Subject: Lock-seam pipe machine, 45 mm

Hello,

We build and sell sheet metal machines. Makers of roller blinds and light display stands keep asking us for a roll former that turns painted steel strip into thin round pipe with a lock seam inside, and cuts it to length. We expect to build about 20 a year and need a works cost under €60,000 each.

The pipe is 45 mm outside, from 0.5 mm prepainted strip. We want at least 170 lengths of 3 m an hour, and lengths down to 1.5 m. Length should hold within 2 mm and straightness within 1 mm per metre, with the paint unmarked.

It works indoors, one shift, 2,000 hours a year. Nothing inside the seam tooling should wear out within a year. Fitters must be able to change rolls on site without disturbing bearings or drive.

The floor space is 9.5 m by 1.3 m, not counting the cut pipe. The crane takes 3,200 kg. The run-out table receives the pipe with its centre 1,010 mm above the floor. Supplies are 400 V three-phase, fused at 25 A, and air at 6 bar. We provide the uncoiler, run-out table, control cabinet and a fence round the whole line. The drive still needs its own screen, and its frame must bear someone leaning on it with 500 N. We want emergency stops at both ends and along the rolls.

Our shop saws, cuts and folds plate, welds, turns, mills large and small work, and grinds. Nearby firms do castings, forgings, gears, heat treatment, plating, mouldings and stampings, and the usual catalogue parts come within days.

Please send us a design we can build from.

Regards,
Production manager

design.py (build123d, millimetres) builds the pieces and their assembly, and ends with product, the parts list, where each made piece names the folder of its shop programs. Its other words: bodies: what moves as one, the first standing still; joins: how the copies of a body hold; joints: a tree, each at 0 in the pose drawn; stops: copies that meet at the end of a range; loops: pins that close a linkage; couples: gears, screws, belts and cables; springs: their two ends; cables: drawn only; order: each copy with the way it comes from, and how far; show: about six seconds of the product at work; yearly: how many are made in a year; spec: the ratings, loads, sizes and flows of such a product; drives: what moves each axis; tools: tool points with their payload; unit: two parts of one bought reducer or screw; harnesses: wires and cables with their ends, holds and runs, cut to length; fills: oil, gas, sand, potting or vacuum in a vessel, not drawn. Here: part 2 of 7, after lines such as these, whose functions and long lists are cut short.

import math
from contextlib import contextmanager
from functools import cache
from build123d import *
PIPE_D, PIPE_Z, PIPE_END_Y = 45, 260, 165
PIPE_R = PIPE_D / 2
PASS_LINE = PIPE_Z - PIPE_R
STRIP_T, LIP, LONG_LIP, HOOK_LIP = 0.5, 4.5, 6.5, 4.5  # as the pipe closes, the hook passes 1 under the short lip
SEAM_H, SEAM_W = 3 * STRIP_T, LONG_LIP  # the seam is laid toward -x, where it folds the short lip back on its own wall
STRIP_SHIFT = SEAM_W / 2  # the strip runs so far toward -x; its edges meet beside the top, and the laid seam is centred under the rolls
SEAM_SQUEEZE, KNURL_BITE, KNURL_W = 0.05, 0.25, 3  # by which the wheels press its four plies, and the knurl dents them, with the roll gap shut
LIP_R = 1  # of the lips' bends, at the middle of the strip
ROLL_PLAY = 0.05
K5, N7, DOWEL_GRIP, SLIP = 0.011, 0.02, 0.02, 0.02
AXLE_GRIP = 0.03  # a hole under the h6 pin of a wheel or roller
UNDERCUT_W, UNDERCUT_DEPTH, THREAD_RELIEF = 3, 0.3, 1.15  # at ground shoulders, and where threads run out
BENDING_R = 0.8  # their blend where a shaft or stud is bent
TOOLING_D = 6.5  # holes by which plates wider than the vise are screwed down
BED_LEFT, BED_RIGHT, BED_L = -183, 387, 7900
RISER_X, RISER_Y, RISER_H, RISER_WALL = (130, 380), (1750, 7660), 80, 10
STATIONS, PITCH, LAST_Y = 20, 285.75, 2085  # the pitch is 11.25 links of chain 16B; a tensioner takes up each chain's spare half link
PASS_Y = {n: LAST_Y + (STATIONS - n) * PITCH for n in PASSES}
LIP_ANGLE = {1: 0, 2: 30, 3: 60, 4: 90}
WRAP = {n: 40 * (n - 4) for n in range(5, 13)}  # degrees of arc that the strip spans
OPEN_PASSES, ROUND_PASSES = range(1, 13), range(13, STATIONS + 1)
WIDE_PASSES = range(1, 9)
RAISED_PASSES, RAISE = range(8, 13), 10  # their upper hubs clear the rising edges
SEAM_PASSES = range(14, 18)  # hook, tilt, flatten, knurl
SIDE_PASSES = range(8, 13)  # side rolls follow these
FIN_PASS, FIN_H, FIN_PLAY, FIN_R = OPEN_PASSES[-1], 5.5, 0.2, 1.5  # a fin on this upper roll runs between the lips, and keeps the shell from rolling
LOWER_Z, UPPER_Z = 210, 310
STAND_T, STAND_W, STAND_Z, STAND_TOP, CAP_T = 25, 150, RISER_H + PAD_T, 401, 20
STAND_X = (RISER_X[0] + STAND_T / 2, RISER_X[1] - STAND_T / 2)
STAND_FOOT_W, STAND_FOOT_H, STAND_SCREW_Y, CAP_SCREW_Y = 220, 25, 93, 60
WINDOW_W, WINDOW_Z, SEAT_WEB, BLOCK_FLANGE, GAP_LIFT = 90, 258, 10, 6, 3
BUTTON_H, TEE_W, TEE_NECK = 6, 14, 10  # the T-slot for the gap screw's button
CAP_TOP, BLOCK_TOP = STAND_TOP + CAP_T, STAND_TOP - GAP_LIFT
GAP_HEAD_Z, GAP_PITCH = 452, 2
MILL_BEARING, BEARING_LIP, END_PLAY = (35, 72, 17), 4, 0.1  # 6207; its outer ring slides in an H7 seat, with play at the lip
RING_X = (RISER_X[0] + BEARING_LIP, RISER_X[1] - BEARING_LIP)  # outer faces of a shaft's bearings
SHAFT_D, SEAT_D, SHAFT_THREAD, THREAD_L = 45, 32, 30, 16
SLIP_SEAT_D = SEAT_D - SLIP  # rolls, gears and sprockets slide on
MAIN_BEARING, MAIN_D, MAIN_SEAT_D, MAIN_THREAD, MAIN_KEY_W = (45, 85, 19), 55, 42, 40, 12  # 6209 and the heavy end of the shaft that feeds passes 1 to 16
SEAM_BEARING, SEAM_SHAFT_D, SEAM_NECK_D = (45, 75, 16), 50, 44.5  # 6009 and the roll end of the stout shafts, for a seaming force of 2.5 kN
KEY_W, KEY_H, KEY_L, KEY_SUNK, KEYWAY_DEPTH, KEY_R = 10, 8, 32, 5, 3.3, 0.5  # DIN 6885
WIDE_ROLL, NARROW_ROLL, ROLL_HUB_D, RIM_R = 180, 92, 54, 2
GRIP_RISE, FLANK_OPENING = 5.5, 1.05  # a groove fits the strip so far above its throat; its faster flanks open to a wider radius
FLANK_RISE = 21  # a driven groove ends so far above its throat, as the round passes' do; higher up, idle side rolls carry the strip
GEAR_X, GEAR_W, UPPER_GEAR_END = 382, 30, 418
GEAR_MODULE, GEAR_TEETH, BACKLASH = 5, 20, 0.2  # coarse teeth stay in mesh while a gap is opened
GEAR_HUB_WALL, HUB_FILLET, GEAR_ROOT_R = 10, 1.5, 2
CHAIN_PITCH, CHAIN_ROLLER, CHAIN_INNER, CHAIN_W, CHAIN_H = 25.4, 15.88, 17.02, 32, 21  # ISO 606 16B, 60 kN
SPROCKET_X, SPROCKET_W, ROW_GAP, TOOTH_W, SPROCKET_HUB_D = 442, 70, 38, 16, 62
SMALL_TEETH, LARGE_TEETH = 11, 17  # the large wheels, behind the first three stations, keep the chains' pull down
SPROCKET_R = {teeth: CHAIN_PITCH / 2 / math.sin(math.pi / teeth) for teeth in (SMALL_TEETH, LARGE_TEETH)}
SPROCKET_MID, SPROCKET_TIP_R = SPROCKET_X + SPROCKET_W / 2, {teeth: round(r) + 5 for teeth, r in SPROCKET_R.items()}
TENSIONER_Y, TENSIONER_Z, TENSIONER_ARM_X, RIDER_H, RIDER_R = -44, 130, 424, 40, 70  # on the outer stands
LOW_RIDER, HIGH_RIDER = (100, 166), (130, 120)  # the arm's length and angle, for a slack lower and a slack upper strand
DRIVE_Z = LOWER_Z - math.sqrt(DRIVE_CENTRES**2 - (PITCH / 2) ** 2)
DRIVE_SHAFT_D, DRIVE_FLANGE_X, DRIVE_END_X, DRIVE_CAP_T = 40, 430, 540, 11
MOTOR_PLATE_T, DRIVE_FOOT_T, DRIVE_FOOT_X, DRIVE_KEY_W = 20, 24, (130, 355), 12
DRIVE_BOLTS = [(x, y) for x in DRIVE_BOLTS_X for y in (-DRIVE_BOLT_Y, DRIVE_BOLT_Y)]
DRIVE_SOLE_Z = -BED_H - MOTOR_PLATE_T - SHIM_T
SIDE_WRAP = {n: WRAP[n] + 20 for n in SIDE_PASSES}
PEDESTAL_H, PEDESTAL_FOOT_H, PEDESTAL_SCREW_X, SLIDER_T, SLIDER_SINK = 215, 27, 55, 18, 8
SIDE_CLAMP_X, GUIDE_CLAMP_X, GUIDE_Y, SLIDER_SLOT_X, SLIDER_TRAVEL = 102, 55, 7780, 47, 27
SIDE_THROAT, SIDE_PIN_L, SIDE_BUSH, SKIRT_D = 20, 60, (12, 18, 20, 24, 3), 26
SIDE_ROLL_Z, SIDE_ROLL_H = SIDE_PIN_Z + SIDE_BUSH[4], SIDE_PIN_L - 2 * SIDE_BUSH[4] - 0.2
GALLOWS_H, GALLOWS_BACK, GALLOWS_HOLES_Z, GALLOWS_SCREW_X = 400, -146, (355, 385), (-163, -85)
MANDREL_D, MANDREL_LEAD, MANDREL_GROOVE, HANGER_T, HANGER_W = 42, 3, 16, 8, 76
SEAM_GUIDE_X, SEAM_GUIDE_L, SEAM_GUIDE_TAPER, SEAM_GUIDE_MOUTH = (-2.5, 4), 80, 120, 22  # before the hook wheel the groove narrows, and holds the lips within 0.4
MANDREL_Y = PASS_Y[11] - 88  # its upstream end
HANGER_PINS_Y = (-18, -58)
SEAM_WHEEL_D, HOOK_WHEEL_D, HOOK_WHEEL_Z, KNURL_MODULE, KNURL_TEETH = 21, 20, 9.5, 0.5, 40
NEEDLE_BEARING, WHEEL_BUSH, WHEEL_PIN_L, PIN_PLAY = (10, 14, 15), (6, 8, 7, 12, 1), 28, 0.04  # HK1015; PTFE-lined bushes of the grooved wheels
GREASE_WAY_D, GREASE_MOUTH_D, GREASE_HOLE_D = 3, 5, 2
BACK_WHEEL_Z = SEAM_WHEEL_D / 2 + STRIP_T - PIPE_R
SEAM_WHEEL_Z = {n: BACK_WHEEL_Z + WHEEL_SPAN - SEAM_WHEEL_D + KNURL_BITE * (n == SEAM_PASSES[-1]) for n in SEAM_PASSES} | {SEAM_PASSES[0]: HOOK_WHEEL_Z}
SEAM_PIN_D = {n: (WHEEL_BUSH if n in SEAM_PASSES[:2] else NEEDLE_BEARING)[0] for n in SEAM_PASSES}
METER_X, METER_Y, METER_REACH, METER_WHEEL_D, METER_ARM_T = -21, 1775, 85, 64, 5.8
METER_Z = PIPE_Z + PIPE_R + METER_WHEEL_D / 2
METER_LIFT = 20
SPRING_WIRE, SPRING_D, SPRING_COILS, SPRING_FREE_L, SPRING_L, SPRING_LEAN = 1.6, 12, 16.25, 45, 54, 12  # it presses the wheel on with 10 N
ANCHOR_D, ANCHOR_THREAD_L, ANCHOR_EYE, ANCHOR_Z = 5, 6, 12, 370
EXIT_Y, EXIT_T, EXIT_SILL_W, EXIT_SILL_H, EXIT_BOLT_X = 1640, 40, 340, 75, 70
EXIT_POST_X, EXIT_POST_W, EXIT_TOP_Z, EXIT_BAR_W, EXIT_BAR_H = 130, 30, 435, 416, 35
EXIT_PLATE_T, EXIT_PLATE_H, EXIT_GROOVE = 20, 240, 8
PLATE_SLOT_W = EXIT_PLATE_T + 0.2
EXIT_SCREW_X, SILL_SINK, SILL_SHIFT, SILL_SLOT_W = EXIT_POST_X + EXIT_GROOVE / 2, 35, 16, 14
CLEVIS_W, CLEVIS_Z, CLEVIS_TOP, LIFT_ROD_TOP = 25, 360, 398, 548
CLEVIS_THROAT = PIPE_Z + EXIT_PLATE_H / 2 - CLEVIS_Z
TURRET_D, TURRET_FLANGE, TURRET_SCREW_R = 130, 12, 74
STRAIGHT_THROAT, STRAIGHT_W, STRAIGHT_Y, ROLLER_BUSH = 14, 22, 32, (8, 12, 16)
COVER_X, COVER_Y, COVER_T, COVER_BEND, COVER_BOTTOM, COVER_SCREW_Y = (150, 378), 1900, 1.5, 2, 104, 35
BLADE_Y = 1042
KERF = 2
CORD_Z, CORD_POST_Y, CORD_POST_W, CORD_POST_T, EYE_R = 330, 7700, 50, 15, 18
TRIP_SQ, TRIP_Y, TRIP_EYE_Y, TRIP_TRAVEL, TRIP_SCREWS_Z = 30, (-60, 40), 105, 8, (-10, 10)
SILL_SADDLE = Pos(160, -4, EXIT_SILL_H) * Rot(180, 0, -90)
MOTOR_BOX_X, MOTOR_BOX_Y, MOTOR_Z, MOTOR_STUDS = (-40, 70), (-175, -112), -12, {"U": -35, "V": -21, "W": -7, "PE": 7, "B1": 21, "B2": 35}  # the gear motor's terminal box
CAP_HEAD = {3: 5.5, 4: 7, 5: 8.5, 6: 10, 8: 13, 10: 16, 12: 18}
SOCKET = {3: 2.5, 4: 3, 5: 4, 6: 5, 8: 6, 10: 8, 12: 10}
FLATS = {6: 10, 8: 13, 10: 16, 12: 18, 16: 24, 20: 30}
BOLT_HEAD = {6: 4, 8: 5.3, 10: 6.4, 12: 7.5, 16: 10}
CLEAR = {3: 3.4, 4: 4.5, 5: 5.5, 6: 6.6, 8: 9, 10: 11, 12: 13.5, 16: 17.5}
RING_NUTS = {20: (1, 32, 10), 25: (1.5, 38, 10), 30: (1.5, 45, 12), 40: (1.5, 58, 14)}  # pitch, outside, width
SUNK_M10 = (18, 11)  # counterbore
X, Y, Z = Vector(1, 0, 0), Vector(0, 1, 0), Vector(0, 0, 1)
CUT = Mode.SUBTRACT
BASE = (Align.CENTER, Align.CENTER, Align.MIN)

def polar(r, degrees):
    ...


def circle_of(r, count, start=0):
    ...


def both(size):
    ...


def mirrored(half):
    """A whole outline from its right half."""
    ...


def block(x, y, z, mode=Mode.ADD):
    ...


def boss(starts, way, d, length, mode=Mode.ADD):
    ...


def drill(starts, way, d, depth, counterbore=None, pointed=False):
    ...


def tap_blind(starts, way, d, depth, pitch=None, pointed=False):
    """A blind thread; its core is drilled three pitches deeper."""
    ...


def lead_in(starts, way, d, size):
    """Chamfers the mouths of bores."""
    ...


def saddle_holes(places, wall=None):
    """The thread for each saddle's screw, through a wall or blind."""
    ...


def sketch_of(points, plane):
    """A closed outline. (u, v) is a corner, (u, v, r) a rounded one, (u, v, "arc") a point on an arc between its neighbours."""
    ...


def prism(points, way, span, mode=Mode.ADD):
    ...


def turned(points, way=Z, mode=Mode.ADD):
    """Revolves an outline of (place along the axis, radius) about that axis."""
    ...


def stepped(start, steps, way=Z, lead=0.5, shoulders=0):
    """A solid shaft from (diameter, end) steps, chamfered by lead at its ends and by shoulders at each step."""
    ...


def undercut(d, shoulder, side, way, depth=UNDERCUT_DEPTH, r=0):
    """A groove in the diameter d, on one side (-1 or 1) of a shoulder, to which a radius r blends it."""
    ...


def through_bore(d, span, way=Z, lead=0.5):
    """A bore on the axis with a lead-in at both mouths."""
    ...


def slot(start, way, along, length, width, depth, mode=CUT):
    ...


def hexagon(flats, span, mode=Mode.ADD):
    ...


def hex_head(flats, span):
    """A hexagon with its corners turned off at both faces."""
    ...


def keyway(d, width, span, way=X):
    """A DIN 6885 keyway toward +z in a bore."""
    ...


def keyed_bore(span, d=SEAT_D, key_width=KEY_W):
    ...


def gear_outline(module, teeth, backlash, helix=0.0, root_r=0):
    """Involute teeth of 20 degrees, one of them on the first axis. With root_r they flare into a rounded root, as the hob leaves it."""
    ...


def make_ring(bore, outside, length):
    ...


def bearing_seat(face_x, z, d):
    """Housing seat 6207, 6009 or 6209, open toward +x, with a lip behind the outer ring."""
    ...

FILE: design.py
def make_stand(bearing=MILL_BEARING):
    top, sill, seat = STAND_TOP - STAND_Z, WINDOW_Z - STAND_Z, LOWER_Z - STAND_Z
    half = [(STAND_FOOT_W / 2, 0), (STAND_FOOT_W / 2, STAND_FOOT_H), (STAND_W / 2, STAND_FOOT_H, 6), (STAND_W / 2, top), (WINDOW_W / 2, top), (WINDOW_W / 2, sill, 6)]
    outline, rim = mirrored(half), bearing[1] / 2 + SEAT_WEB
    if seat + rim > sill:  # the window's sill arches over a large bearing
        foot = math.sqrt(rim**2 - (sill - seat) ** 2)
        outline[len(half) : len(half)] = [(foot, sill, 6), (0, seat + rim, "arc"), (-foot, sill, 6)]
    with BuildPart() as stand:
        prism(outline, X, both(STAND_T))
        bearing_seat(STAND_T / 2, seat, bearing[1])
        drill([(0, y, 0) for y in (-STAND_SCREW_Y, STAND_SCREW_Y)], Z, CLEAR[12], STAND_FOOT_H)
        tap_blind([(0, y, top) for y in (-CAP_SCREW_Y, CAP_SCREW_Y)], -Z, 10, 20)
        drill([(-STAND_T / 2, -TENSIONER_Y, TENSIONER_Z - STAND_Z)], X, 10, STAND_T)  # for a chain tensioner
        drill([(-STAND_T / 2, y, z) for y in (-CAP_SCREW_Y, CAP_SCREW_Y) for z in (40, top - 50)], X, TOOLING_D, STAND_T)
    return stand.part


def make_stand_cap():
    with BuildPart() as cap:
        Box(STAND_T, STAND_W, CAP_T, align=BASE)
        drill([(0, 0, 0)], Z, 16, CAP_T)
        drill([(0, y, CAP_T) for y in (-CAP_SCREW_Y, CAP_SCREW_Y)], -Z, CLEAR[10], CAP_T, SUNK_M10)
        drill([(0, COVER_SCREW_Y, 0)], Z, 6, CAP_T)
    return cap.part


def bearing_block(shaft_z, bearing=MILL_BEARING):
    x, half, top = (-STAND_T / 2, STAND_T / 2 + BLOCK_FLANGE), WINDOW_W / 2, BLOCK_TOP - shaft_z
    with BuildPart() as piece:
        block(both(STAND_T), both(WINDOW_W - 0.08), (-half, top))
        block((STAND_T / 2, x[1]), both(WINDOW_W + 20), (-half, top))
        bearing_seat(x[1], 0, bearing[1])
        prism(mirrored([(TEE_W / 2, top - 2 * BUTTON_H), (TEE_W / 2, top - BUTTON_H), (TEE_NECK / 2, top - BUTTON_H), (TEE_NECK / 2, top)]), X, x, CUT)
    return piece.part


def make_bearing_block():
    return bearing_block(UPPER_Z)


def make_raised_block():
    return bearing_block(UPPER_Z + RAISE)


def make_seam_block():
    return bearing_block(UPPER_Z, SEAM_BEARING)


def make_gap_screw():  # its origin is level with the top of the block
    head = GAP_HEAD_Z - BLOCK_TOP
    with BuildPart() as screw:
        stepped(-2 * BUTTON_H, [(TEE_W - 1, -BUTTON_H - 0.05), (TEE_NECK - 0.5, 1), (16, head + 1)])
        chamfer(screw.edges().filter_by_position(Axis.Z, 1, 1).sort_by(SortBy.RADIUS)[-1], 1.5)
        hex_head(FLATS[16], (head, head + BOLT_HEAD[16]))
    return screw.part


# Keys and their seats as (middle, shaft's diameter, width, length); one long key serves the gear and the sprocket of a lower shaft
ROLL_KEY, GEAR_KEY, SPROCKET_KEY = (0, SEAT_D, KEY_W, KEY_L), (GEAR_X + GEAR_W / 2, SEAT_D, KEY_W, KEY_L), (SPROCKET_MID, SEAT_D, KEY_W, 56)
LONG_KEY, MAIN_KEY = (450, SEAT_D, KEY_W, 110), (450, MAIN_SEAT_D, MAIN_KEY_W, 110)


def roll_shaft(roll_w, drive_end=None, keys=(), stout=False, main=False):
    """An overhung roll seat and two shaft seats 6207, or 6009 at a stout roll end and 6209 at the main shaft's heavy end.
    A driven shaft goes on to drive_end. Ring nuts close the seats."""
    (bore, _, width), seat, thread = (MAIN_BEARING, MAIN_SEAT_D - SLIP, MAIN_THREAD) if main else (MILL_BEARING, SLIP_SEAT_D, SHAFT_THREAD)
    near, seat_end = (SEAM_BEARING, roll_w / 2) if stout else (MILL_BEARING, RING_X[0] + 0.5)
    nose = [(SHAFT_THREAD, 1 - roll_w / 2), (SLIP_SEAT_D, seat_end), (near[0] + K5, RING_X[0] + near[2])]  # (diameter, its shoulder)
    tail, end = [(bore + K5, RING_X[1] - width)], RING_X[1] + 2
    if drive_end:
        tail, end = [*tail, (seat, RING_X[1] - 0.5), (thread, drive_end - 0.5)], drive_end + THREAD_L
    beyond = ([(MAIN_D, sum(RING_X) / 2)] if main else [(SHAFT_D, RING_X[1] - width - 10)] * stout) + tail
    sizes, ends = [SEAM_SHAFT_D if stout else SHAFT_D] + [d for d, _ in beyond], [x for _, x in beyond] + [end]
    geared = any(key in keys for key in (GEAR_KEY, LONG_KEY, MAIN_KEY))  # the shafts that press on the closed pipe have every seat blended
    with BuildPart() as shaft:
        stepped(-roll_w / 2 - THREAD_L, [*nose, *zip(sizes, ends)], X, 1.5, 0.5)
        if stout:  # the bearing passes over the neck, and a taper leads it onto its seat
            neck = SEAM_NECK_D / 2
            turned([(seat_end, neck), (RING_X[0] - 2, neck), (RING_X[0] + 2, neck + 0.6), (seat_end, neck + 0.6)], X, CUT)
        for side, steps in ((-1, nose), (1, tail)):
            for d, x in steps:
                if d in RING_NUTS:
                    undercut(d, x, side, X, THREAD_RELIEF)
                else:
                    undercut(d, x, side, X, r=BENDING_R * (geared or (side > 0 and end > SPROCKET_X)))
        for x, d, key_width, length in keys:
            slot((x, 0, d / 2), -Z, X, length, key_width, KEY_SUNK)
    return shaft.part


def make_lower_shaft():
    return roll_shaft(WIDE_ROLL, SPROCKET_X + SPROCKET_W, (ROLL_KEY, SPROCKET_KEY))


def make_short_lower_shaft():
    return roll_shaft(NARROW_ROLL, SPROCKET_X + SPROCKET_W, (ROLL_KEY, SPROCKET_KEY))


def make_geared_lower_shaft():
    return roll_shaft(NARROW_ROLL, SPROCKET_X + SPROCKET_W, (ROLL_KEY, LONG_KEY))


def make_seam_lower_shaft():
    return roll_shaft(NARROW_ROLL, SPROCKET_X + SPROCKET_W, (ROLL_KEY, LONG_KEY), stout=True)


def make_main_shaft():
    return roll_shaft(NARROW_ROLL, SPROCKET_X + SPROCKET_W, (ROLL_KEY, MAIN_KEY), stout=True, main=True)


def make_geared_shaft():
    return roll_shaft(NARROW_ROLL, UPPER_GEAR_END, (ROLL_KEY, GEAR_KEY))


def make_seam_upper_shaft():
    return roll_shaft(NARROW_ROLL, UPPER_GEAR_END, (ROLL_KEY, GEAR_KEY), stout=True)


def make_idle_shaft():  # it carries no torque, and the lips of its two blocks locate it
    return roll_shaft(WIDE_ROLL)


def make_short_idle_shaft():
    return roll_shaft(NARROW_ROLL)


def spacer(bore, outside, length):
    with BuildPart() as sleeve:
        stepped(0, [(outside, length)])
        through_bore(bore + 0.1, (0, length))
    return sleeve.part


def make_short_spacer():
    return spacer(SEAT_D, SHAFT_D, RING_X[0] - WIDE_ROLL / 2)


def make_long_spacer():
    length = RING_X[0] - NARROW_ROLL / 2
    with BuildPart() as sleeve:
        stepped(0, [(75, length - 12), (SHAFT_D, length)], lead=1, shoulders=1)
        through_bore(SEAT_D + 0.1, (0, length))
    return sleeve.part


def make_drive_spacer():
    return spacer(SEAT_D, SHAFT_D, SPROCKET_X - RING_X[1])


def spur_gear(end, collar_d=SHAFT_D, bore=SEAT_D, key_width=KEY_W):
    """Its hub reaches from the shaft's outer bearing to end."""
    length, near, far = (x - RING_X[1] for x in (end, GEAR_X, GEAR_X + GEAR_W))
    collar, hub = collar_d / 2, bore / 2 + GEAR_HUB_WALL
    with BuildPart() as gear:
        turned([(0, 0), (0, collar, 0.5), (near, collar, HUB_FILLET), (near, hub + 5), (far, hub + 5), (far, hub, HUB_FILLET), (length, hub, 1), (length, 0)], X)
        prism(gear_outline(GEAR_MODULE, GEAR_TEETH, BACKLASH, root_r=GEAR_ROOT_R), X, (near, far))
        keyed_bore((0, length), bore, key_width)
    return gear.part


def make_gear():
    return spur_gear(SPROCKET_X)


def make_upper_gear():
    return spur_gear(UPPER_GEAR_END)


def make_main_gear():
    return spur_gear(SPROCKET_X, MAIN_D, MAIN_SEAT_D, MAIN_KEY_W)


# Double sprockets: teeth of the inner and the outer row, bore, key
SPROCKETS = {"Sprocket": ((LARGE_TEETH, LARGE_TEETH), SEAT_D, KEY_W),
             "Main sprocket": ((LARGE_TEETH, LARGE_TEETH), MAIN_SEAT_D, MAIN_KEY_W),
             "Stepped sprocket": ((SMALL_TEETH, LARGE_TEETH), SEAT_D, KEY_W),
             "Small sprocket": ((SMALL_TEETH, SMALL_TEETH), SEAT_D, KEY_W),
             "Drive sprocket": ((SMALL_TEETH, SMALL_TEETH), DRIVE_SHAFT_D, DRIVE_KEY_W)}


def sprocket_blank(rows, bore):
    """The hub with two rims, whose sides taper to lead the chain on."""
    hub, waist, end, (near, far) = SPROCKET_HUB_D / 2, SPROCKET_TIP_R[min(rows)] - 19, SPROCKET_W / 2, (ROW_GAP / 2 + x for x in both(TOOTH_W))

    def half(tip):
        return [(end, 0), (end, hub - 1), (end - 1, hub), (far, hub, HUB_FILLET), (far, tip - 7), (far - 2, tip), (near + 2, tip), (near, tip - 7), (near, waist, HUB_FILLET)]

    inner, outer = (half(SPROCKET_TIP_R[teeth]) for teeth in rows)
    with BuildPart() as blank:
        turned(outer + mirrored(inner)[len(inner) :], X)
        through_bore(bore, both(SPROCKET_W), X, 1)
    return blank.part


def tooth_gap(teeth):
    """The gap for one roller of chain 16B, on the second axis: a seat of 130 degrees and two straight flanks."""
    seat = 0.51 * CHAIN_ROLLER
    shoulder = Vector(0, SPROCKET_R[teeth]) + Vector(polar(seat, -25))
    mouth = shoulder + Vector(polar(13, 65))
    return [(-mouth.X, mouth.Y), (-shoulder.X, shoulder.Y), (0, SPROCKET_R[teeth] - seat, "arc"), (shoulder.X, shoulder.Y), (mouth.X, mouth.Y)]


def make_sprocket(name):
    """Two rows for simplex chain 16B."""
    rows, bore, key_width = SPROCKETS[name]
    gaps = [sketch_of(tooth_gap(teeth), Plane.XY) for teeth in rows]
    with BuildPart() as sprocket:
        add(sprocket_blank(rows, bore))
        for teeth, gap, reach in zip(rows, gaps, both(SPROCKET_W)):
            with BuildSketch(Plane.YZ):
                with PolarLocations(0, teeth):
                    add(gap)
            extrude(amount=reach, mode=CUT)
        keyway(bore, key_width, both(SPROCKET_W))
    return sprocket.part


def strand_side(first, second):
    """Where, in degrees, a strand touches two circles (centre, radius) that it runs round clockwise. A circle outside the loop has a negative radius."""
    step = second[0] - first[0]
    return math.degrees(math.atan2(step.Y, step.X) + math.acos((first[1] - second[1]) / step.length))


def chain_pins(wheels, rider):
    """The pins of a chain round two wheels (centre, teeth), clockwise. A rider's circle may bend the strand from the first to the second."""
    circles = [(Vector(centre), SPROCKET_R[teeth]) for centre, teeth in wheels]
    first, second = circles
    wraps = [(strand_side(second, first), strand_side(first, rider or second)), (strand_side(rider or first, second), strand_side(second, first))]
    seated = []
    for (centre, r), (_, teeth), wrap in zip(circles, wheels, wraps):
        on, off = (round((90 - degrees) * teeth / 360) for degrees in wrap)
        seated.append([centre + Vector(polar(r, 90 - 360 * (on + k) / teeth)) for k in range((off - on) % teeth + 1)])

    def strand(start, end, over):
        way = Edge.make_line(start, end)
        if over:
            on, off = (over[0] + Vector(polar(over[1], degrees)) for degrees in (strand_side((start, 0), over), strand_side(over, (end, 0))))
            way = Wire([Edge.make_line(start, on), Edge.make_tangent_arc(on, on - start, off), Edge.make_line(off, end)])
        links = round(way.length / CHAIN_PITCH)
        return [way.position_at(k / links) for k in range(1, links)]

    return seated[0] + strand(seated[0][-1], seated[1][0], rider) + seated[1] + strand(seated[1][-1], seated[0][0], None)


def roller_chain(wheels, rider=None):
    pins = chain_pins(wheels, rider)

    def edge(out):
        line = []
        for before, p, q in zip(pins[-1:] + pins, pins, pins[1:] + pins[:1]):
            for point, along, height in ((p, q - before, CHAIN_H / 2), ((p + q) / 2, q - p, 0.36 * CHAIN_H)):
                line.append(tuple(point + Z.cross(along).normalized() * out * height)[:2])
        return line

    with BuildPart() as chain:
        for x in ((-CHAIN_W / 2, -CHAIN_INNER / 2), (CHAIN_INNER / 2, CHAIN_W / 2)):
            prism(edge(1), X, x)
            prism(edge(-1), X, x, CUT)
        boss([(-CHAIN_INNER / 2, p.X, p.Y) for p in pins], X, CHAIN_ROLLER, CHAIN_INNER)
    return chain.part


def rider_circle(arm, way):
    """What the pins follow over a rider that presses up (1) or down (-1), from the lower shaft of the tensioner's stand."""
    centre = Vector(TENSIONER_Y, TENSIONER_Z - LOWER_Z - way * (RIDER_R - RIDER_H / 2)) + Vector(polar(*arm))
    return centre, -RIDER_R - CHAIN_ROLLER / 2 - ROLL_PLAY


def make_station_chain():
    return roller_chain([((0, 0), LARGE_TEETH), ((-PITCH, 0), LARGE_TEETH)], rider_circle(LOW_RIDER, 1))


def make_sizing_chain():
    return roller_chain([((-PITCH, 0), SMALL_TEETH), ((0, 0), SMALL_TEETH)], rider_circle(HIGH_RIDER, -1))


def make_drive_chain():
    return roller_chain([((0, 0), LARGE_TEETH), ((-PITCH / 2, DRIVE_Z - LOWER_Z), SMALL_TEETH)])


def make_tensioner(row, arm):
    """Its screw clamps it to the stand, with the rider set against the rollers of the slack strand."""
    arm_x, rider_x = TENSIONER_ARM_X - RISER_X[1], SPROCKET_MID + both(ROW_GAP)[row] - RISER_X[1]
    y, z = polar(*arm)
    tip = math.sqrt(RIDER_R**2 - (RIDER_R - RIDER_H / 2) ** 2)
    with BuildPart() as tensioner:
        stepped(-20, [(10, 0), (45, 8), (32, arm_x + 1), (CAP_HEAD[10], arm_x + 15)], X)
        slot((arm_x, y / 2, z / 2), X, (0, y, z), arm[0] + 25, 25, 5, Mode.ADD)
        prism(circle_of(SOCKET[10] / math.sqrt(3), 6), X, (arm_x + 10, arm_x + 15), CUT)
        boss([(arm_x, y, z)], X, 10, rider_x + 18 - arm_x)
        prism([(y - tip, z), (y, z + RIDER_H / 2, "arc"), (y + tip, z), (y, z - RIDER_H / 2, "arc")], X, [rider_x + x for x in both(TOOTH_W)])
        prism([(y + u, z + v) for u, v in circle_of(FLATS[10] / math.sqrt(3), 6)], X, [rider_x + x for x in both(TOOTH_W + 10)])  # lock nuts
    return tensioner.part


def make_gear_motor_case():
    sole = DRIVE_SOLE_Z - DRIVE_Z
    with BuildPart() as case:
        turned([(125, 0), (125, 95), (350, 85), (395, 100), (395, 122), (DRIVE_FLANGE_X, 122), (DRIVE_FLANGE_X, 0)], X)
        block(DRIVE_FOOT_X, both(150), (0, sole))
        block(DRIVE_FOOT_X, both(290), (sole - DRIVE_FOOT_T, sole))
        drill([(x, y, sole) for x, y in DRIVE_BOLTS], -Z, CLEAR[16], DRIVE_FOOT_T)
        for y, z in circle_of(110, 8, 22.5):  # heads of the flange's bolts
            prism([(y + u, z + v) for u, v in circle_of(FLATS[10] / math.sqrt(3), 6)], X, (DRIVE_FLANGE_X, DRIVE_FLANGE_X + BOLT_HEAD[10]))
        with BuildSketch(Plane((125, 0, MOTOR_Z), x_dir=Y, z_dir=-X)):  # the motor
            Circle(97)
            with PolarLocations(100, 24):
                Rectangle(20, 4)
        extrude(amount=250)
        boss([(-125, 0, MOTOR_Z)], -X, 220, 170)  # the cowl over brake and fan
        (left, right), (rim, floor) = MOTOR_BOX_X, MOTOR_BOX_Y
        block(MOTOR_BOX_X, (rim, floor + 40), (MOTOR_Z - 55, MOTOR_Z + 55))
        block((left + 8, right - 8), MOTOR_BOX_Y, (MOTOR_Z - 47, MOTOR_Z + 47), CUT)
        block((left + 16, left + 40), (floor - 24, floor), (MOTOR_Z - 42, MOTOR_Z + 42))
        boss([(left + 28, floor - 24, MOTOR_Z + z) for z in MOTOR_STUDS.values()], -Y, 5, 12)
        drill([(right, floor - 30, MOTOR_Z)], -X, 20, 8)
        drill([(DRIVE_FLANGE_X, 0, 0)], -X, 50.1, 150)
    return case.part


def make_gear_motor_lid():
    with BuildPart() as lid:
        block(MOTOR_BOX_X, (MOTOR_BOX_Y[0] - 6, MOTOR_BOX_Y[0]), (MOTOR_Z - 55, MOTOR_Z + 55))
        chamfer(lid.edges().group_by(Axis.Y)[0], 3)
    return lid.part


def make_gear_motor_shaft():
    with BuildPart() as shaft:
        stepped(DRIVE_FLANGE_X - 145, [(50, SPROCKET_X), (DRIVE_SHAFT_D - SLIP, DRIVE_END_X - 1)], X, 1)
        slot((SPROCKET_MID, 0, DRIVE_SHAFT_D / 2 - KEY_SUNK), Z, X, SPROCKET_W, DRIVE_KEY_W, KEY_H, Mode.ADD)
        drill([(DRIVE_END_X, 0, 0)], -X, 16, 36)
    return shaft.part


def make_drive_cap():
    length = DRIVE_END_X - SPROCKET_X - SPROCKET_W
    with BuildPart() as cap:
        stepped(0, [(48, length + DRIVE_CAP_T)], lead=1)
        drill([(0, 0, 0)], Z, CLEAR[16], length + DRIVE_CAP_T, (DRIVE_SHAFT_D + 0.1, length))
        lead_in([(0, 0, 0)], Z, DRIVE_SHAFT_D + 0.1, 0.5)
    return cap.part


# ---------------------------------------------------------------- rolls and the strip in them


def wrap_radius(wrap):
    """Outside radius of the strip where it spans so many degrees."""
    return (PIPE_R - STRIP_T / 2) * 360 / wrap + STRIP_T / 2


HALF_STRIP = math.pi * (PIPE_D - STRIP_T) / 2
HALF_BODY = HALF_STRIP - LIP_R - STRIP_T / 2  # up to the lips' bends


def lip_line(side, angle, offset):
    """One edge as (outward, inward) from the end of the strip's body, so far above its outer face.
    Each bend keeps its length from pass to pass. The +x edge has the double lip."""
    bend, edge = math.pi / 2 * LIP_R, LIP_R + STRIP_T / 2
    legs = [(angle, LIP - edge)] if side < 0 else [(angle, LONG_LIP - 2 * LIP_R), (-angle, HOOK_LIP + STRIP_T - edge)]
    here, way, line = Vector(0, STRIP_T / 2), 0, [(0, offset)]
    for turn, straight in legs:
        chord = 2 * bend / math.radians(turn) * math.sin(math.radians(turn / 4)) if turn else bend / 2
        for length, change, kind in ((chord, turn / 2, ("arc",)), (chord, turn / 2, ()), (straight, 0, ())):
            here, way = here + Vector(polar(length, way + change / 2)), way + change
            spot = here + Vector(polar(offset - STRIP_T / 2, way + 90))
            if turn or not kind:
                line.append((spot.X, spot.Y, *kind))
    return line


STRIP_EDGES_X = [side * (HALF_BODY + lip_line(side, 0, 0)[-1][0]) - STRIP_SHIFT for side in (-1, 1)]
STRIP_W = round(STRIP_EDGES_X[1] - STRIP_EDGES_X[0], 1)  # the coil is slit to the width that the rolls are cut for


def on_strip_edge(side, wrap, spot):
    """Where a point of lip_line lies, as (x, height above the pass line)."""
    body = HALF_BODY - side * STRIP_SHIFT
    turn = wrap / 2 * body / HALF_STRIP
    end = Vector(0, wrap_radius(wrap)) + Vector(polar(wrap_radius(wrap), turn - 90)) if wrap else Vector(body, 0)
    place = end + Vector(spot).rotate(Axis.Z, turn)
    return side * place.X, place.Y


def edge_pass_line(angle, offset):
    """The face of a roll of passes 1 to 4 as (x, height above the pass line)."""
    if not angle:
        return [(x, offset) for x in both(WIDE_ROLL)]
    *lip, tip = lip_line(1, angle, offset)
    steps = mirrored([(-HALF_BODY - p[0], *p[1:]) for p in reversed(lip)])
    return [(-WIDE_ROLL / 2, tip[1]), *((p[0] - STRIP_SHIFT, *p[1:]) for p in steps), (WIDE_ROLL / 2, tip[1])]


def upper_z(n):
    return UPPER_Z + RAISE * (n in RAISED_PASSES)


def roll_width(n):
    return WIDE_ROLL if n in WIDE_PASSES else NARROW_ROLL


def roll(face, width, driven=True):
    """A roll from its face as (x, radius), with rounded rims, and hubs out to its width. A driven one is keyed; the ring nut alone clamps an idle one."""
    x, rim = face[0]
    side = [(-width / 2, 0), *([(-width / 2, ROLL_HUB_D / 2, 1), (x, ROLL_HUB_D / 2, RIM_R)] if x > -width / 2 else []), (x, rim, RIM_R)]
    with BuildPart() as piece:
        turned([*side, *face[1:-1], *mirrored(side)[len(side) :]], X)
        through_bore(SEAT_D, both(width), X, 1)
        if driven:
            keyway(SEAT_D, KEY_W, both(width))
    return piece.part


def groove_face(throat, radius, degrees, half_width):
    """A hollow face that spans so many degrees to each side, with a flat land beyond. Deep flanks are relieved."""
    grip = min(degrees, math.degrees(math.acos(1 - GRIP_RISE / radius)))

    def spot(angle):
        near, far = (Vector(polar(radius, a - 90)) for a in (grip, angle))
        return tuple(Vector(0, throat + radius) + near + (far - near) * FLANK_OPENING)[:2]

    x, rim = (round(v, 2) for v in spot(degrees))
    flank = [spot(grip), (*spot((grip + degrees) / 2), "arc")] * (degrees > grip) + [(x, rim, RIM_R), (half_width, rim)]
    return [*mirrored(flank)[len(flank) :], (0, throat, "arc"), *flank]


def make_lower_roll(n):
    throat = PASS_LINE - LOWER_Z
    if n in LIP_ANGLE:
        return roll([(x, throat + h, *kind) for x, h, *kind in edge_pass_line(LIP_ANGLE[n], -ROLL_PLAY)], WIDE_ROLL)
    radius = wrap_radius(WRAP[n]) + ROLL_PLAY
    degrees = min(WRAP[n] / 2, math.floor(math.degrees(math.acos(1 - FLANK_RISE / radius))))
    return roll(groove_face(throat - ROLL_PLAY, radius, degrees, min(round(radius) + 12, roll_width(n) / 2)), roll_width(n))


def fin_face():
    """A groove that bears on the shell's outside, with a fin whose flanks lie along the two lips."""
    wrap, reach = WRAP[FIN_PASS], upper_z(FIN_PASS) - PASS_LINE
    radius, beside = wrap_radius(wrap) + ROLL_PLAY, LIP_R + STRIP_T / 2 + FIN_PLAY
    centre = reach - wrap_radius(wrap)
    crest, halves = centre - radius + FIN_H, []
    for side in (-1, 1):
        sunk = wrap_radius(wrap) - math.sqrt(radius**2 - beside**2)
        (x, h), (next_x, next_h) = (on_strip_edge(side, wrap, (beside, sunk + down)) for down in (0, 1))
        middle, rim = (polar(radius, side * degrees - 90) for degrees in (45, 70))
        halves.append([(x + (next_x - x) * (reach - crest - h) / (next_h - h), crest, FIN_R), (x, reach - h, FIN_R),
                       (middle[0], centre + middle[1], "arc"), (rim[0], centre + rim[1], RIM_R), (side * (round(radius) + 12), centre + rim[1])])
    return halves[0][::-1] + halves[1]

def make_upper_roll(n):
    reach = upper_z(n) - PASS_LINE
    if n in LIP_ANGLE:
        return roll([(x, reach - h, *kind) for x, h, *kind in edge_pass_line(LIP_ANGLE[n], STRIP_T + ROLL_PLAY)], WIDE_ROLL, driven=False)
    if n == FIN_PASS:
        return roll(fin_face(), NARROW_ROLL, driven=False)
    radius, crown = wrap_radius(WRAP[n]) - STRIP_T - ROLL_PLAY, reach - STRIP_T - ROLL_PLAY
    lips = [on_strip_edge(side, WRAP[n], p[:2]) for side in (-1, 1) for offset in (0, STRIP_T) for p in lip_line(side, 90, offset)]
    half = math.floor(min(abs(x) for x, _ in lips) - 1)  # it passes between the lips
    rim = crown - radius + math.sqrt(radius**2 - half**2)
    return roll([(-half, rim), (0, crown, "arc"), (half, rim)], roll_width(n), driven=False)


def make_round_roll():
    return roll(groove_face(PASS_LINE - LOWER_Z - ROLL_PLAY, PIPE_R + ROLL_PLAY, 85, 35), NARROW_ROLL)


def strip_section(y, wrap, angle):
    """The strip's outline at y, with the pass line at height 0."""

    def lip(side, offset):
        spots = [(on_strip_edge(side, wrap, p[:2]), p[2:]) for p in lip_line(side, angle, offset)]
        return [(Vector(x, y, height), on_arc) for (x, height), on_arc in spots]

    def face(offset):
        return lip(-1, offset)[::-1] + [(Vector(0, y, offset), True)] * bool(wrap) + lip(1, offset)

    line = face(0) + face(STRIP_T)[::-1]
    return Wire([Edge.make_three_point_arc(p, q, after) if curved else Edge.make_line(p, q)
                 for (p, on_arc), (q, curved), (after, _) in zip(line, (2 * line)[1:], (2 * line)[2:]) if not on_arc])


ROLL_HOLD, SIDE_HOLD = 65, 25  # the strip keeps its section so far to each side of a roll
PIPE_Y, CUT_Y = (BLADE_Y + KERF / 2, PASS_Y[SEAM_PASSES[0]] + HOOK_WHEEL_D / 2), (PIPE_END_Y, BLADE_Y - KERF / 2)


def make_strip():  # the work, from the entry to the hook wheel
    stages = [(BED_L + 50, 0, 0), (PASS_Y[1] - ROLL_HOLD, 0, 0)]
    for n in range(2, ROUND_PASSES[0] + 1):
        wrap = 0 if n in LIP_ANGLE else WRAP.get(n, 359.5)
        angle = LIP_ANGLE.get(n, 90 if n in WRAP else 93.5)  # the lips lie side by side as the pipe closes
        stages += [(y, wrap, angle) for y in (PASS_Y[n] + ROLL_HOLD, PASS_Y[n] - ROLL_HOLD if n in OPEN_PASSES else PIPE_Y[1])]
        if n in SIDE_PASSES:
            stages += [(PASS_Y[n] - PITCH / 2 + y, SIDE_WRAP[n], 90) for y in (SIDE_HOLD, -SIDE_HOLD)]
    with BuildPart() as strip:
        add(Solid.make_loft([strip_section(*stage) for stage in stages], ruled=True), clean=False)
    return strip.part


def make_pipe(span):
    inside, length = PIPE_R - STRIP_T, span[1] - span[0]
    pressed, dented = (SEAM_WHEEL_Z[n] + SEAM_WHEEL_D / 2 for n in SEAM_PASSES[-2:])
    half, low = SEAM_W / 2, math.sqrt(pressed**2 - SEAM_W**2 / 4)
    with BuildPart() as pipe:
        turned([(0, inside), (0, PIPE_R), (length, PIPE_R), (length, inside)], Y)
        prism([(-half, low), (0, pressed, "arc"), (half, low), (half, inside + 0.1), (-half, inside + 0.1)], Y, (0, length))
        block(both(KNURL_W + 0.4), (0, length), (0, dented), CUT)
    return pipe.part


# ---------------------------------------------------------------- side rolls, entry guide, mandrel, measuring wheel

PEDESTALS_Y = [PASS_Y[n] - PITCH / 2 for n in SIDE_PASSES] + [GUIDE_Y]
PEDESTAL_SCREWS = [(x, y) for y in PEDESTALS_Y for x in (-PEDESTAL_SCREW_X, PEDESTAL_SCREW_X)]
GALLOWS = [(-HANGER_T / 2, MANDREL_Y - STAND_T / 2), (METER_X, METER_Y)]
CORD_EYES = [(GALLOWS[0][0] + GALLOWS_BACK, y) for y in (GALLOWS[0][1], CORD_POST_Y)]
GALLOWS_SCREWS = [(x + dx, y) for x, y in GALLOWS for dx in GALLOWS_SCREW_X]


def make_pedestal():
    foot, head = PEDESTAL_SCREW_X + 18, SIDE_CLAMP_X + 16
    with BuildPart() as pedestal:
        prism(mirrored([(foot, 0), (foot, PEDESTAL_FOOT_H), (35, PEDESTAL_FOOT_H, 6), (35, PEDESTAL_H - 30, 20), (head, PEDESTAL_H - 30), (head, PEDESTAL_H)]), Y, both(STAND_T))
        drill([(s * PEDESTAL_SCREW_X, 0, 0) for s in (-1, 1)], Z, CLEAR[12], PEDESTAL_FOOT_H)
        tap_blind([(s * x, 0, PEDESTAL_H) for s in (-1, 1) for x in (SIDE_CLAMP_X, GUIDE_CLAMP_X)], -Z, 10, 18)
        drill([(x, -STAND_T / 2, z) for x, z in mirrored([(30, 14), (78, PEDESTAL_H - 16)])], Y, TOOLING_D, STAND_T)
    return pedestal.part


def make_slider():
    with BuildPart() as slider:
        block((-14, 72), both(STAND_T), (0, SLIDER_T))
        drill([(0, 0, 0)], Z, 10, SLIDER_T)
        for width, depth in ((CLEAR[10], SLIDER_T), (SUNK_M10[0], SLIDER_SINK)):
            slot((SLIDER_SLOT_X, 0, SLIDER_T), -Z, X, SLIDER_TRAVEL + width, width, depth)
    return slider.part


def make_side_roll(n):
    radius = wrap_radius(SIDE_WRAP[n])
    middle, band = PASS_LINE + radius - SIDE_ROLL_Z, radius / 2
    low, high = middle - band, min(middle + band, SIDE_ROLL_H - 3)

    def face(z):
        return SIDE_THROAT + radius - math.sqrt((radius + ROLL_PLAY) ** 2 - (z - middle) ** 2)

    with BuildPart() as piece:
        turned([(0, 0), (0, face(low), 1), (low, face(low), RIM_R), (middle, face(middle), "arc"), (high, face(high), 1), (high, 16, 0.8), (SIDE_ROLL_H, 16, 0.5), (SIDE_ROLL_H, 0)])
        through_bore(SIDE_BUSH[1] - N7, (0, SIDE_ROLL_H))
    return piece.part


def make_guide_roller():  # the strip's edge runs in its groove
    z, rim, throat = PASS_LINE + STRIP_T / 2 - SIDE_ROLL_Z, SIDE_THROAT + 4, SIDE_THROAT - ROLL_PLAY
    groove = [(z - 2.25, rim, 0.5), (z - 1.4, throat, 1.2), (z + 1.4, throat, 1.2), (z + 5, rim, 1)]
    with BuildPart() as roller:
        turned([(0, 0), (0, SKIRT_D / 2, 0.6), (-2, SKIRT_D / 2), (-2, rim, 0.5), *groove, (SIDE_ROLL_H, rim, 1), (SIDE_ROLL_H, 0)])
        through_bore(SIDE_BUSH[1] - N7, (0, SIDE_ROLL_H))
    return roller.part


def make_gallows():  # carries the mandrel, or the measuring arm, over the pipe
    a, b = GALLOWS_SCREW_X
    with BuildPart() as gallows:
        prism([(a - 14, 0), (b + 14, 0), (b + 14, PEDESTAL_FOOT_H), (b - 17, PEDESTAL_FOOT_H, 6), (b - 17, GALLOWS_H - 60, 20), (0, GALLOWS_H - 60), (0, GALLOWS_H),
               (GALLOWS_BACK, GALLOWS_H, 20), (GALLOWS_BACK, PEDESTAL_FOOT_H, 6), (a - 14, PEDESTAL_FOOT_H)], Y, both(STAND_T))
        drill([(x, 0, 0) for x in GALLOWS_SCREW_X], Z, CLEAR[12], PEDESTAL_FOOT_H)
        tap_blind([(0, 0, z) for z in GALLOWS_HOLES_Z], -X, 10, 22)
        tap_blind([(-ANCHOR_EYE, -STAND_T / 2, ANCHOR_Z)], Y, ANCHOR_D, 10)
        tap_blind([(GALLOWS_BACK, 0, CORD_Z)], X, 8, 16)  # one gallows carries an eye of the trip cord, the other its switch
        tap_blind([(GALLOWS_BACK, 0, CORD_Z + z) for z in TRIP_SCREWS_Z], X, 4, 12)
        drill([(x, -STAND_T / 2, z) for x, z in ((a + 22, 14), (b - 22, 14), (-45, GALLOWS_H - 30), (b - 35, GALLOWS_H - 30))], Y, TOOLING_D, STAND_T)
    return gallows.part


def make_mandrel_hanger():  # unscrewed from the gallows it slides 70 forward with the mandrel, whose wheels then lie open for greasing or a change
    low, top = HANGER_FLOOR + 0.5, GALLOWS_H - PIPE_Z
    with BuildPart() as hanger:
        prism([(0, low, 1), (0, top, 2), (-30, top, 4), (-HANGER_W, 40, 10), (-HANGER_W, low, 1)], X, both(HANGER_T))
        drill([(-HANGER_T / 2, -STAND_T / 2, z - PIPE_Z) for z in GALLOWS_HOLES_Z], X, CLEAR[10], HANGER_T)
        drill([(-HANGER_T / 2, y, 0) for y in HANGER_PINS_Y], X, 8, HANGER_T)
    return hanger.part


WHEELS_Y = [PASS_Y[n] - MANDREL_Y for n in SEAM_PASSES]
MANDREL_TIP, GROOVE_FLOOR, HANGER_FLOOR = WHEELS_Y[-1] - 60, 14, -10
WHEEL_HALF, NEEDLE_BORE, BUSH_BORE = MANDREL_GROOVE / 2 - 0.1, NEEDLE_BEARING[1] - N7, WHEEL_BUSH[1] - N7
WHEEL_POCKET_L, HANGER_SLOT_W, HANGER_SLOT_L = SEAM_WHEEL_D + MANDREL_GROOVE + 2, HANGER_T + 0.2, HANGER_W + 5


def groove_wall(side):
    """One wall of the groove in which the standing seam runs, as (x, y)."""
    mouth, narrow, wide, hook = both(SEAM_GUIDE_MOUTH)[side], SEAM_GUIDE_X[side], both(MANDREL_GROOVE)[side], WHEELS_Y[0]
    return [(mouth, 10), (mouth, hook + SEAM_GUIDE_L + SEAM_GUIDE_TAPER), (narrow, hook + SEAM_GUIDE_L), (narrow, hook + 5), (wide, hook + 5), (wide, MANDREL_TIP - 10)]


SEAM_GROOVE = groove_wall(0) + groove_wall(1)[::-1]


def make_mandrel():  # the lips and the wheels' faces run on its hard chromed walls
    r = MANDREL_D / 2
    with BuildPart() as mandrel:
        stepped(MANDREL_TIP, [(MANDREL_D, 0)], Y, MANDREL_LEAD)
        prism(SEAM_GROOVE, Z, (GROOVE_FLOOR, r + 1), CUT)
        slot((0, 0, r), -Z, Y, 2 * HANGER_SLOT_L, HANGER_SLOT_W, r - HANGER_FLOOR)
        for y in WHEELS_Y:
            slot((0, y, r), -Z, Y, WHEEL_POCKET_L, MANDREL_GROOVE, MANDREL_D)
        for n, y in zip(SEAM_PASSES, WHEELS_Y):
            for z, d in ((SEAM_WHEEL_Z[n], SEAM_PIN_D[n]), (BACK_WHEEL_Z, NEEDLE_BEARING[0])):
                drill([(-r, y, z)], X, d - AXLE_GRIP, MANDREL_D)
        drill([(-r, y, 0) for y in HANGER_PINS_Y], X, 8 - DOWEL_GRIP, MANDREL_D)
    return mandrel.part


def make_wheel_pin():  # a pointed grease gun in its mouth feeds the needles, on the side that carries no load
    half, mouth = WHEEL_PIN_L / 2, GREASE_MOUTH_D / 2
    with BuildPart() as pin:
        stepped(-half, [(NEEDLE_BEARING[0], half)], X, 1)
        turned([(-half, 0), (-half, mouth), (mouth * math.sqrt(3) - half, 0)], X, CUT)
        drill([X * -half], X, GREASE_WAY_D, half + GREASE_HOLE_D, pointed=True)
        drill([(0, 0, 0)], Z, GREASE_HOLE_D, NEEDLE_BEARING[0])
    return pin.part


def mandrel_wheel(face, rim, bushed=False):
    """Bored for a needle bearing, or for two flanged bushes."""
    half = WHEEL_HALF - WHEEL_BUSH[4] * bushed
    turned([(-half, 0), (-half, rim, 0.5), *face, (half, rim, 0.5), (half, 0)], X)
    drill([X * -half], X, BUSH_BORE if bushed else NEEDLE_BORE, 2 * half)


def crowned_wheel(z):
    """Its face is an arc about the pipe's axis, from which its own lies so far."""
    r = SEAM_WHEEL_D / 2
    mandrel_wheel([(0, r, "arc")], math.sqrt((z + r) ** 2 - WHEEL_HALF**2) - z)


def make_hook_wheel():  # a flared mouth gathers the lips, and its groove turns the hook up round the short one
    r = HOOK_WHEEL_D / 2
    knee, floor = r - 1.5, r - 4.3
    with BuildPart() as wheel:
        mandrel_wheel([(-5, r, 2), (-0.4, knee, 1.5), (0.9, floor, 1.2), (3.3, floor, 1.2), (4, knee, 1.5), (5.8, r, 1)], r, bushed=True)
    return wheel.part


def make_tilt_wheel():  # lays the standing seam half over toward -x, the side of the short lip
    r = SEAM_WHEEL_D / 2
    with BuildPart() as wheel:
        mandrel_wheel([(-4.2, r, 0.5), (-4.2, r - 4, 1.2), (-0.8, r - 4, 1.2), (4.5, r, 1)], r, bushed=True)
    return wheel.part


def make_flat_wheel():  # crowned like the roll's groove, so that the nip is even across the seam
    with BuildPart() as wheel:
        crowned_wheel(SEAM_WHEEL_Z[SEAM_PASSES[2]])
    return wheel.part


def knurl_hub():
    mandrel_wheel([], KNURL_MODULE * (KNURL_TEETH / 2 - 1.25) - 0.2)


def make_knurl_wheel():  # its teeth run along the middle of the seam
    with BuildPart() as wheel:
        prism(gear_outline(KNURL_MODULE, KNURL_TEETH, 0), X, both(KNURL_W))
        knurl_hub()
    return wheel.part


def make_backing_wheel():  # crowned to the pipe's bore
    with BuildPart() as wheel:
        crowned_wheel(-BACK_WHEEL_Z)
    return wheel.part


ENCODER_HOLES = circle_of(15, 3, 90)
# From the arm's pivot: the spring's axis, which starts in the hook over the gallows' anchor, and the arm's anchor in the other hook
HOOK_OVER = (ANCHOR_D + SPRING_WIRE) / 2
SPRING_AXIS = Pos(-ANCHOR_EYE, -STAND_T / 2 - ANCHOR_EYE, ANCHOR_Z + HOOK_OVER - GALLOWS_HOLES_Z[0]) * Rot(180 - SPRING_LEAN, 0, 0)
ARM_ANCHOR = (SPRING_AXIS * Pos(ANCHOR_EYE, 0, SPRING_L - HOOK_OVER)).position


def make_measuring_arm():
    y, z = METER_REACH, METER_Z - GALLOWS_HOLES_Z[0]
    r = GALLOWS_HOLES_Z[1] - GALLOWS_HOLES_Z[0]
    with BuildPart() as arm:
        prism([(ARM_ANCHOR.Y - 13, ARM_ANCHOR.Z - 10, 8), (15, -25, 20), (y - 15, z - 22, 10), (y + 22, z - 22, 15), (y + 22, z + 22, 15), (24, r + 15, 10), (-16, r + 15, 10)], X, (0, METER_ARM_T))
        drill([(0, 0, 0)], X, 12, METER_ARM_T)
        with BuildSketch(Plane.YZ):
            with BuildLine(mode=Mode.PRIVATE) as swing:
                CenterArc((0, 0), r, 90.4 - METER_LIFT, METER_LIFT + 4)
            SlotArc(swing.wire(), 12.4)
        extrude(amount=METER_ARM_T, mode=CUT)
        drill([(0, y, z)], X, 20, METER_ARM_T)
        drill([ARM_ANCHOR], X, ANCHOR_D, METER_ARM_T)
        drill([(METER_ARM_T, y + u, z + v) for u, v in ENCODER_HOLES], -X, CLEAR[3], METER_ARM_T)
    return arm.part


def make_arm_spring():
    bore = SPRING_D - 2 * SPRING_WIRE
    with BuildPart() as spring:
        add(make_ring(bore, SPRING_D, SPRING_L))
        for z, way in ((HOOK_OVER, Y), (SPRING_L - HOOK_OVER, X)):
            drill([Z * z - way * SPRING_D], way, bore - 0.3, 2 * SPRING_D)
    return spring.part


def make_spring_anchor():
    with BuildPart() as anchor:
        stepped(-ANCHOR_THREAD_L, [(ANCHOR_D, ANCHOR_EYE + 2), (ANCHOR_D + 2, ANCHOR_EYE + 4)])
        hexagon(8, (0, 3))
    return anchor.part


def make_encoder_case():
    with BuildPart() as case:
        stepped(-34, [(38, 0), (20, 5)], X)
        drill([(5, 0, 0)], -X, 6.1, 30)
        drill([(0, u, v) for u, v in ENCODER_HOLES], -X, 3, 6)
    return case.part


def make_encoder_shaft():
    with BuildPart() as shaft:
        stepped(-24, [(6, 20)], X)
    return shaft.part


def make_measuring_wheel():
    with BuildPart() as wheel:
        stepped(-14, [(18, -5), (METER_WHEEL_D, 5)], X)
        drill([(-14, 0, 0)], X, 6, 19)
        drill([(-9.5, 0, 0)], Z, 4, 9)
    return wheel.part


# ---------------------------------------------------------------- exit head

TURRET_SCREWS = circle_of(TURRET_SCREW_R, 4, 45)
STRAIGHT_R, ROLLER_SLOT_W, ROLLER_BORE = PIPE_R + STRAIGHT_THROAT, STRAIGHT_W + 0.2, ROLLER_BUSH[1] - N7
TURRET_Y, TURRET_SLOT_W, TURRET_TWIST = (-EXIT_PLATE_T - 3, STRAIGHT_Y + 18), 9.5, 14


def make_exit_sill():
    with BuildPart() as sill:
        Box(EXIT_SILL_W, EXIT_T, EXIT_SILL_H, align=BASE)
        for s in (-1, 1):
            slot((s * EXIT_BOLT_X, 0, 0), Z, X, SILL_SHIFT + SILL_SLOT_W, SILL_SLOT_W, EXIT_SILL_H)
        drill([(s * EXIT_SCREW_X, 0, 0) for s in (-1, 1)], Z, CLEAR[10], EXIT_SILL_H, (SUNK_M10[0], SILL_SINK))
        saddle_holes([SILL_SADDLE])
    return sill.part


def make_exit_post():
    height = EXIT_TOP_Z - EXIT_SILL_H
    with BuildPart() as post:
        Box(EXIT_POST_W, EXIT_T, height, align=BASE)
        block((-EXIT_POST_W / 2, EXIT_GROOVE - EXIT_POST_W / 2), both(PLATE_SLOT_W), (0, height), CUT)
        tap_blind([(EXIT_GROOVE / 2, 0, 0)], Z, 10, 25)
        tap_blind([(EXIT_GROOVE / 2, 0, height)], -Z, 10, 25)
    return post.part


def make_exit_bar():
    with BuildPart() as bar:
        Box(EXIT_BAR_W, EXIT_T, EXIT_BAR_H, align=BASE)
        drill([(0, 0, 0)], Z, CLEAR[12], EXIT_BAR_H)
        drill([(s * EXIT_SCREW_X, 0, EXIT_BAR_H) for s in (-1, 1)], -Z, CLEAR[10], EXIT_BAR_H, SUNK_M10)
    return bar.part


def make_exit_plate(thickness=EXIT_PLATE_T):
    front = -thickness / 2
    with BuildPart() as plate:
        Box(2 * (EXIT_POST_X + EXIT_GROOVE) - EXIT_POST_W - 0.2, thickness, EXIT_PLATE_H)
        drill([(0, front, 0)], Y, TURRET_D, thickness)
        lead_in([(0, -front, 0)], -Y, TURRET_D, 1)
        drill([(x, -front, z) for x, z in TURRET_SCREWS], -Y, 8, thickness)  # through, to hold the plate on the mill
        drill([(0, front, CLEVIS_Z - PIPE_Z)], Y, 10.2, thickness)
    return plate.part


def make_lift_clevis():
    top = CLEVIS_TOP - CLEVIS_Z
    with BuildPart() as clevis:
        block(both(CLEVIS_W), both(EXIT_T), (-14, top))
        block(both(CLEVIS_W), both(PLATE_SLOT_W), (-14, CLEVIS_THROAT), CUT)
        drill([(0, -EXIT_T / 2, 0)], Y, 10, EXIT_T, (10.2, EXIT_T / 2))
        drill([(0, 0, top)], -Z, 12, top)
    return clevis.part


def turret_blank():
    with BuildPart() as blank:
        stepped(TURRET_Y[0], [(TURRET_D - 0.1, 0), (2 * TURRET_SCREW_R + 20, TURRET_FLANGE), (TURRET_D, TURRET_Y[1])], Y, 1, 0.5)
        through_bore(PIPE_D + 9, TURRET_Y, Y, 1)
    return blank.part


def make_turret():  # turns in the exit plate to take out twist
    with BuildPart() as turret:
        add(turret_blank())
        for x, z in ((ROLLER_SLOT_W, TURRET_D), (TURRET_D, ROLLER_SLOT_W)):
            block(both(x), (TURRET_FLANGE + 1, TURRET_Y[1]), both(z), CUT)
        for x, z in circle_of(1, 4):
            out, along = Vector(x, 0, z), Vector(-z, 0, x)
            drill([out * STRAIGHT_R + Y * STRAIGHT_Y - along * TURRET_D / 2], along, 8 - AXLE_GRIP, TURRET_D)
        for x, z in TURRET_SCREWS:
            slot((x, 0, z), Y, (-z, 0, x), TURRET_TWIST + TURRET_SLOT_W, TURRET_SLOT_W, TURRET_FLANGE)
        drill([(x, 0, z) for x, z in circle_of(TURRET_SCREW_R, 4, 20)], Y, TOOLING_D, TURRET_FLANGE)
    return turret.part


def make_straightening_roller():
    (side, rim), *face, _ = groove_face(STRAIGHT_THROAT - ROLL_PLAY, PIPE_R + ROLL_PLAY, 22, STRAIGHT_W / 2)
    with BuildPart() as roller:
        turned([(side, 0), (side, rim, 0.5), *face, (-side, rim, 0.5), (-side, 0)])
        drill([(0, 0, side)], Z, ROLLER_BORE, STRAIGHT_W)
    return roller.part


# ---------------------------------------------------------------- mill cover and chain guard


def cover_screws_y(stations):
    return [k * PITCH - COVER_SCREW_Y for k in (0, stations // 2, stations - 1)]


def cover_cutouts(stations):
    """Notches round the gap screws, and the screw holes. The first station is at y = 0."""
    for k in range(stations):
        for x, out in zip(STAND_X, (-1, 1)):
            slot((x + out * 10, k * PITCH, 0), Z, X, 54, 34, COVER_T)
    drill([(STAND_X[1], y, 0) for y in cover_screws_y(stations)], Z, CLEAR[6], COVER_T)
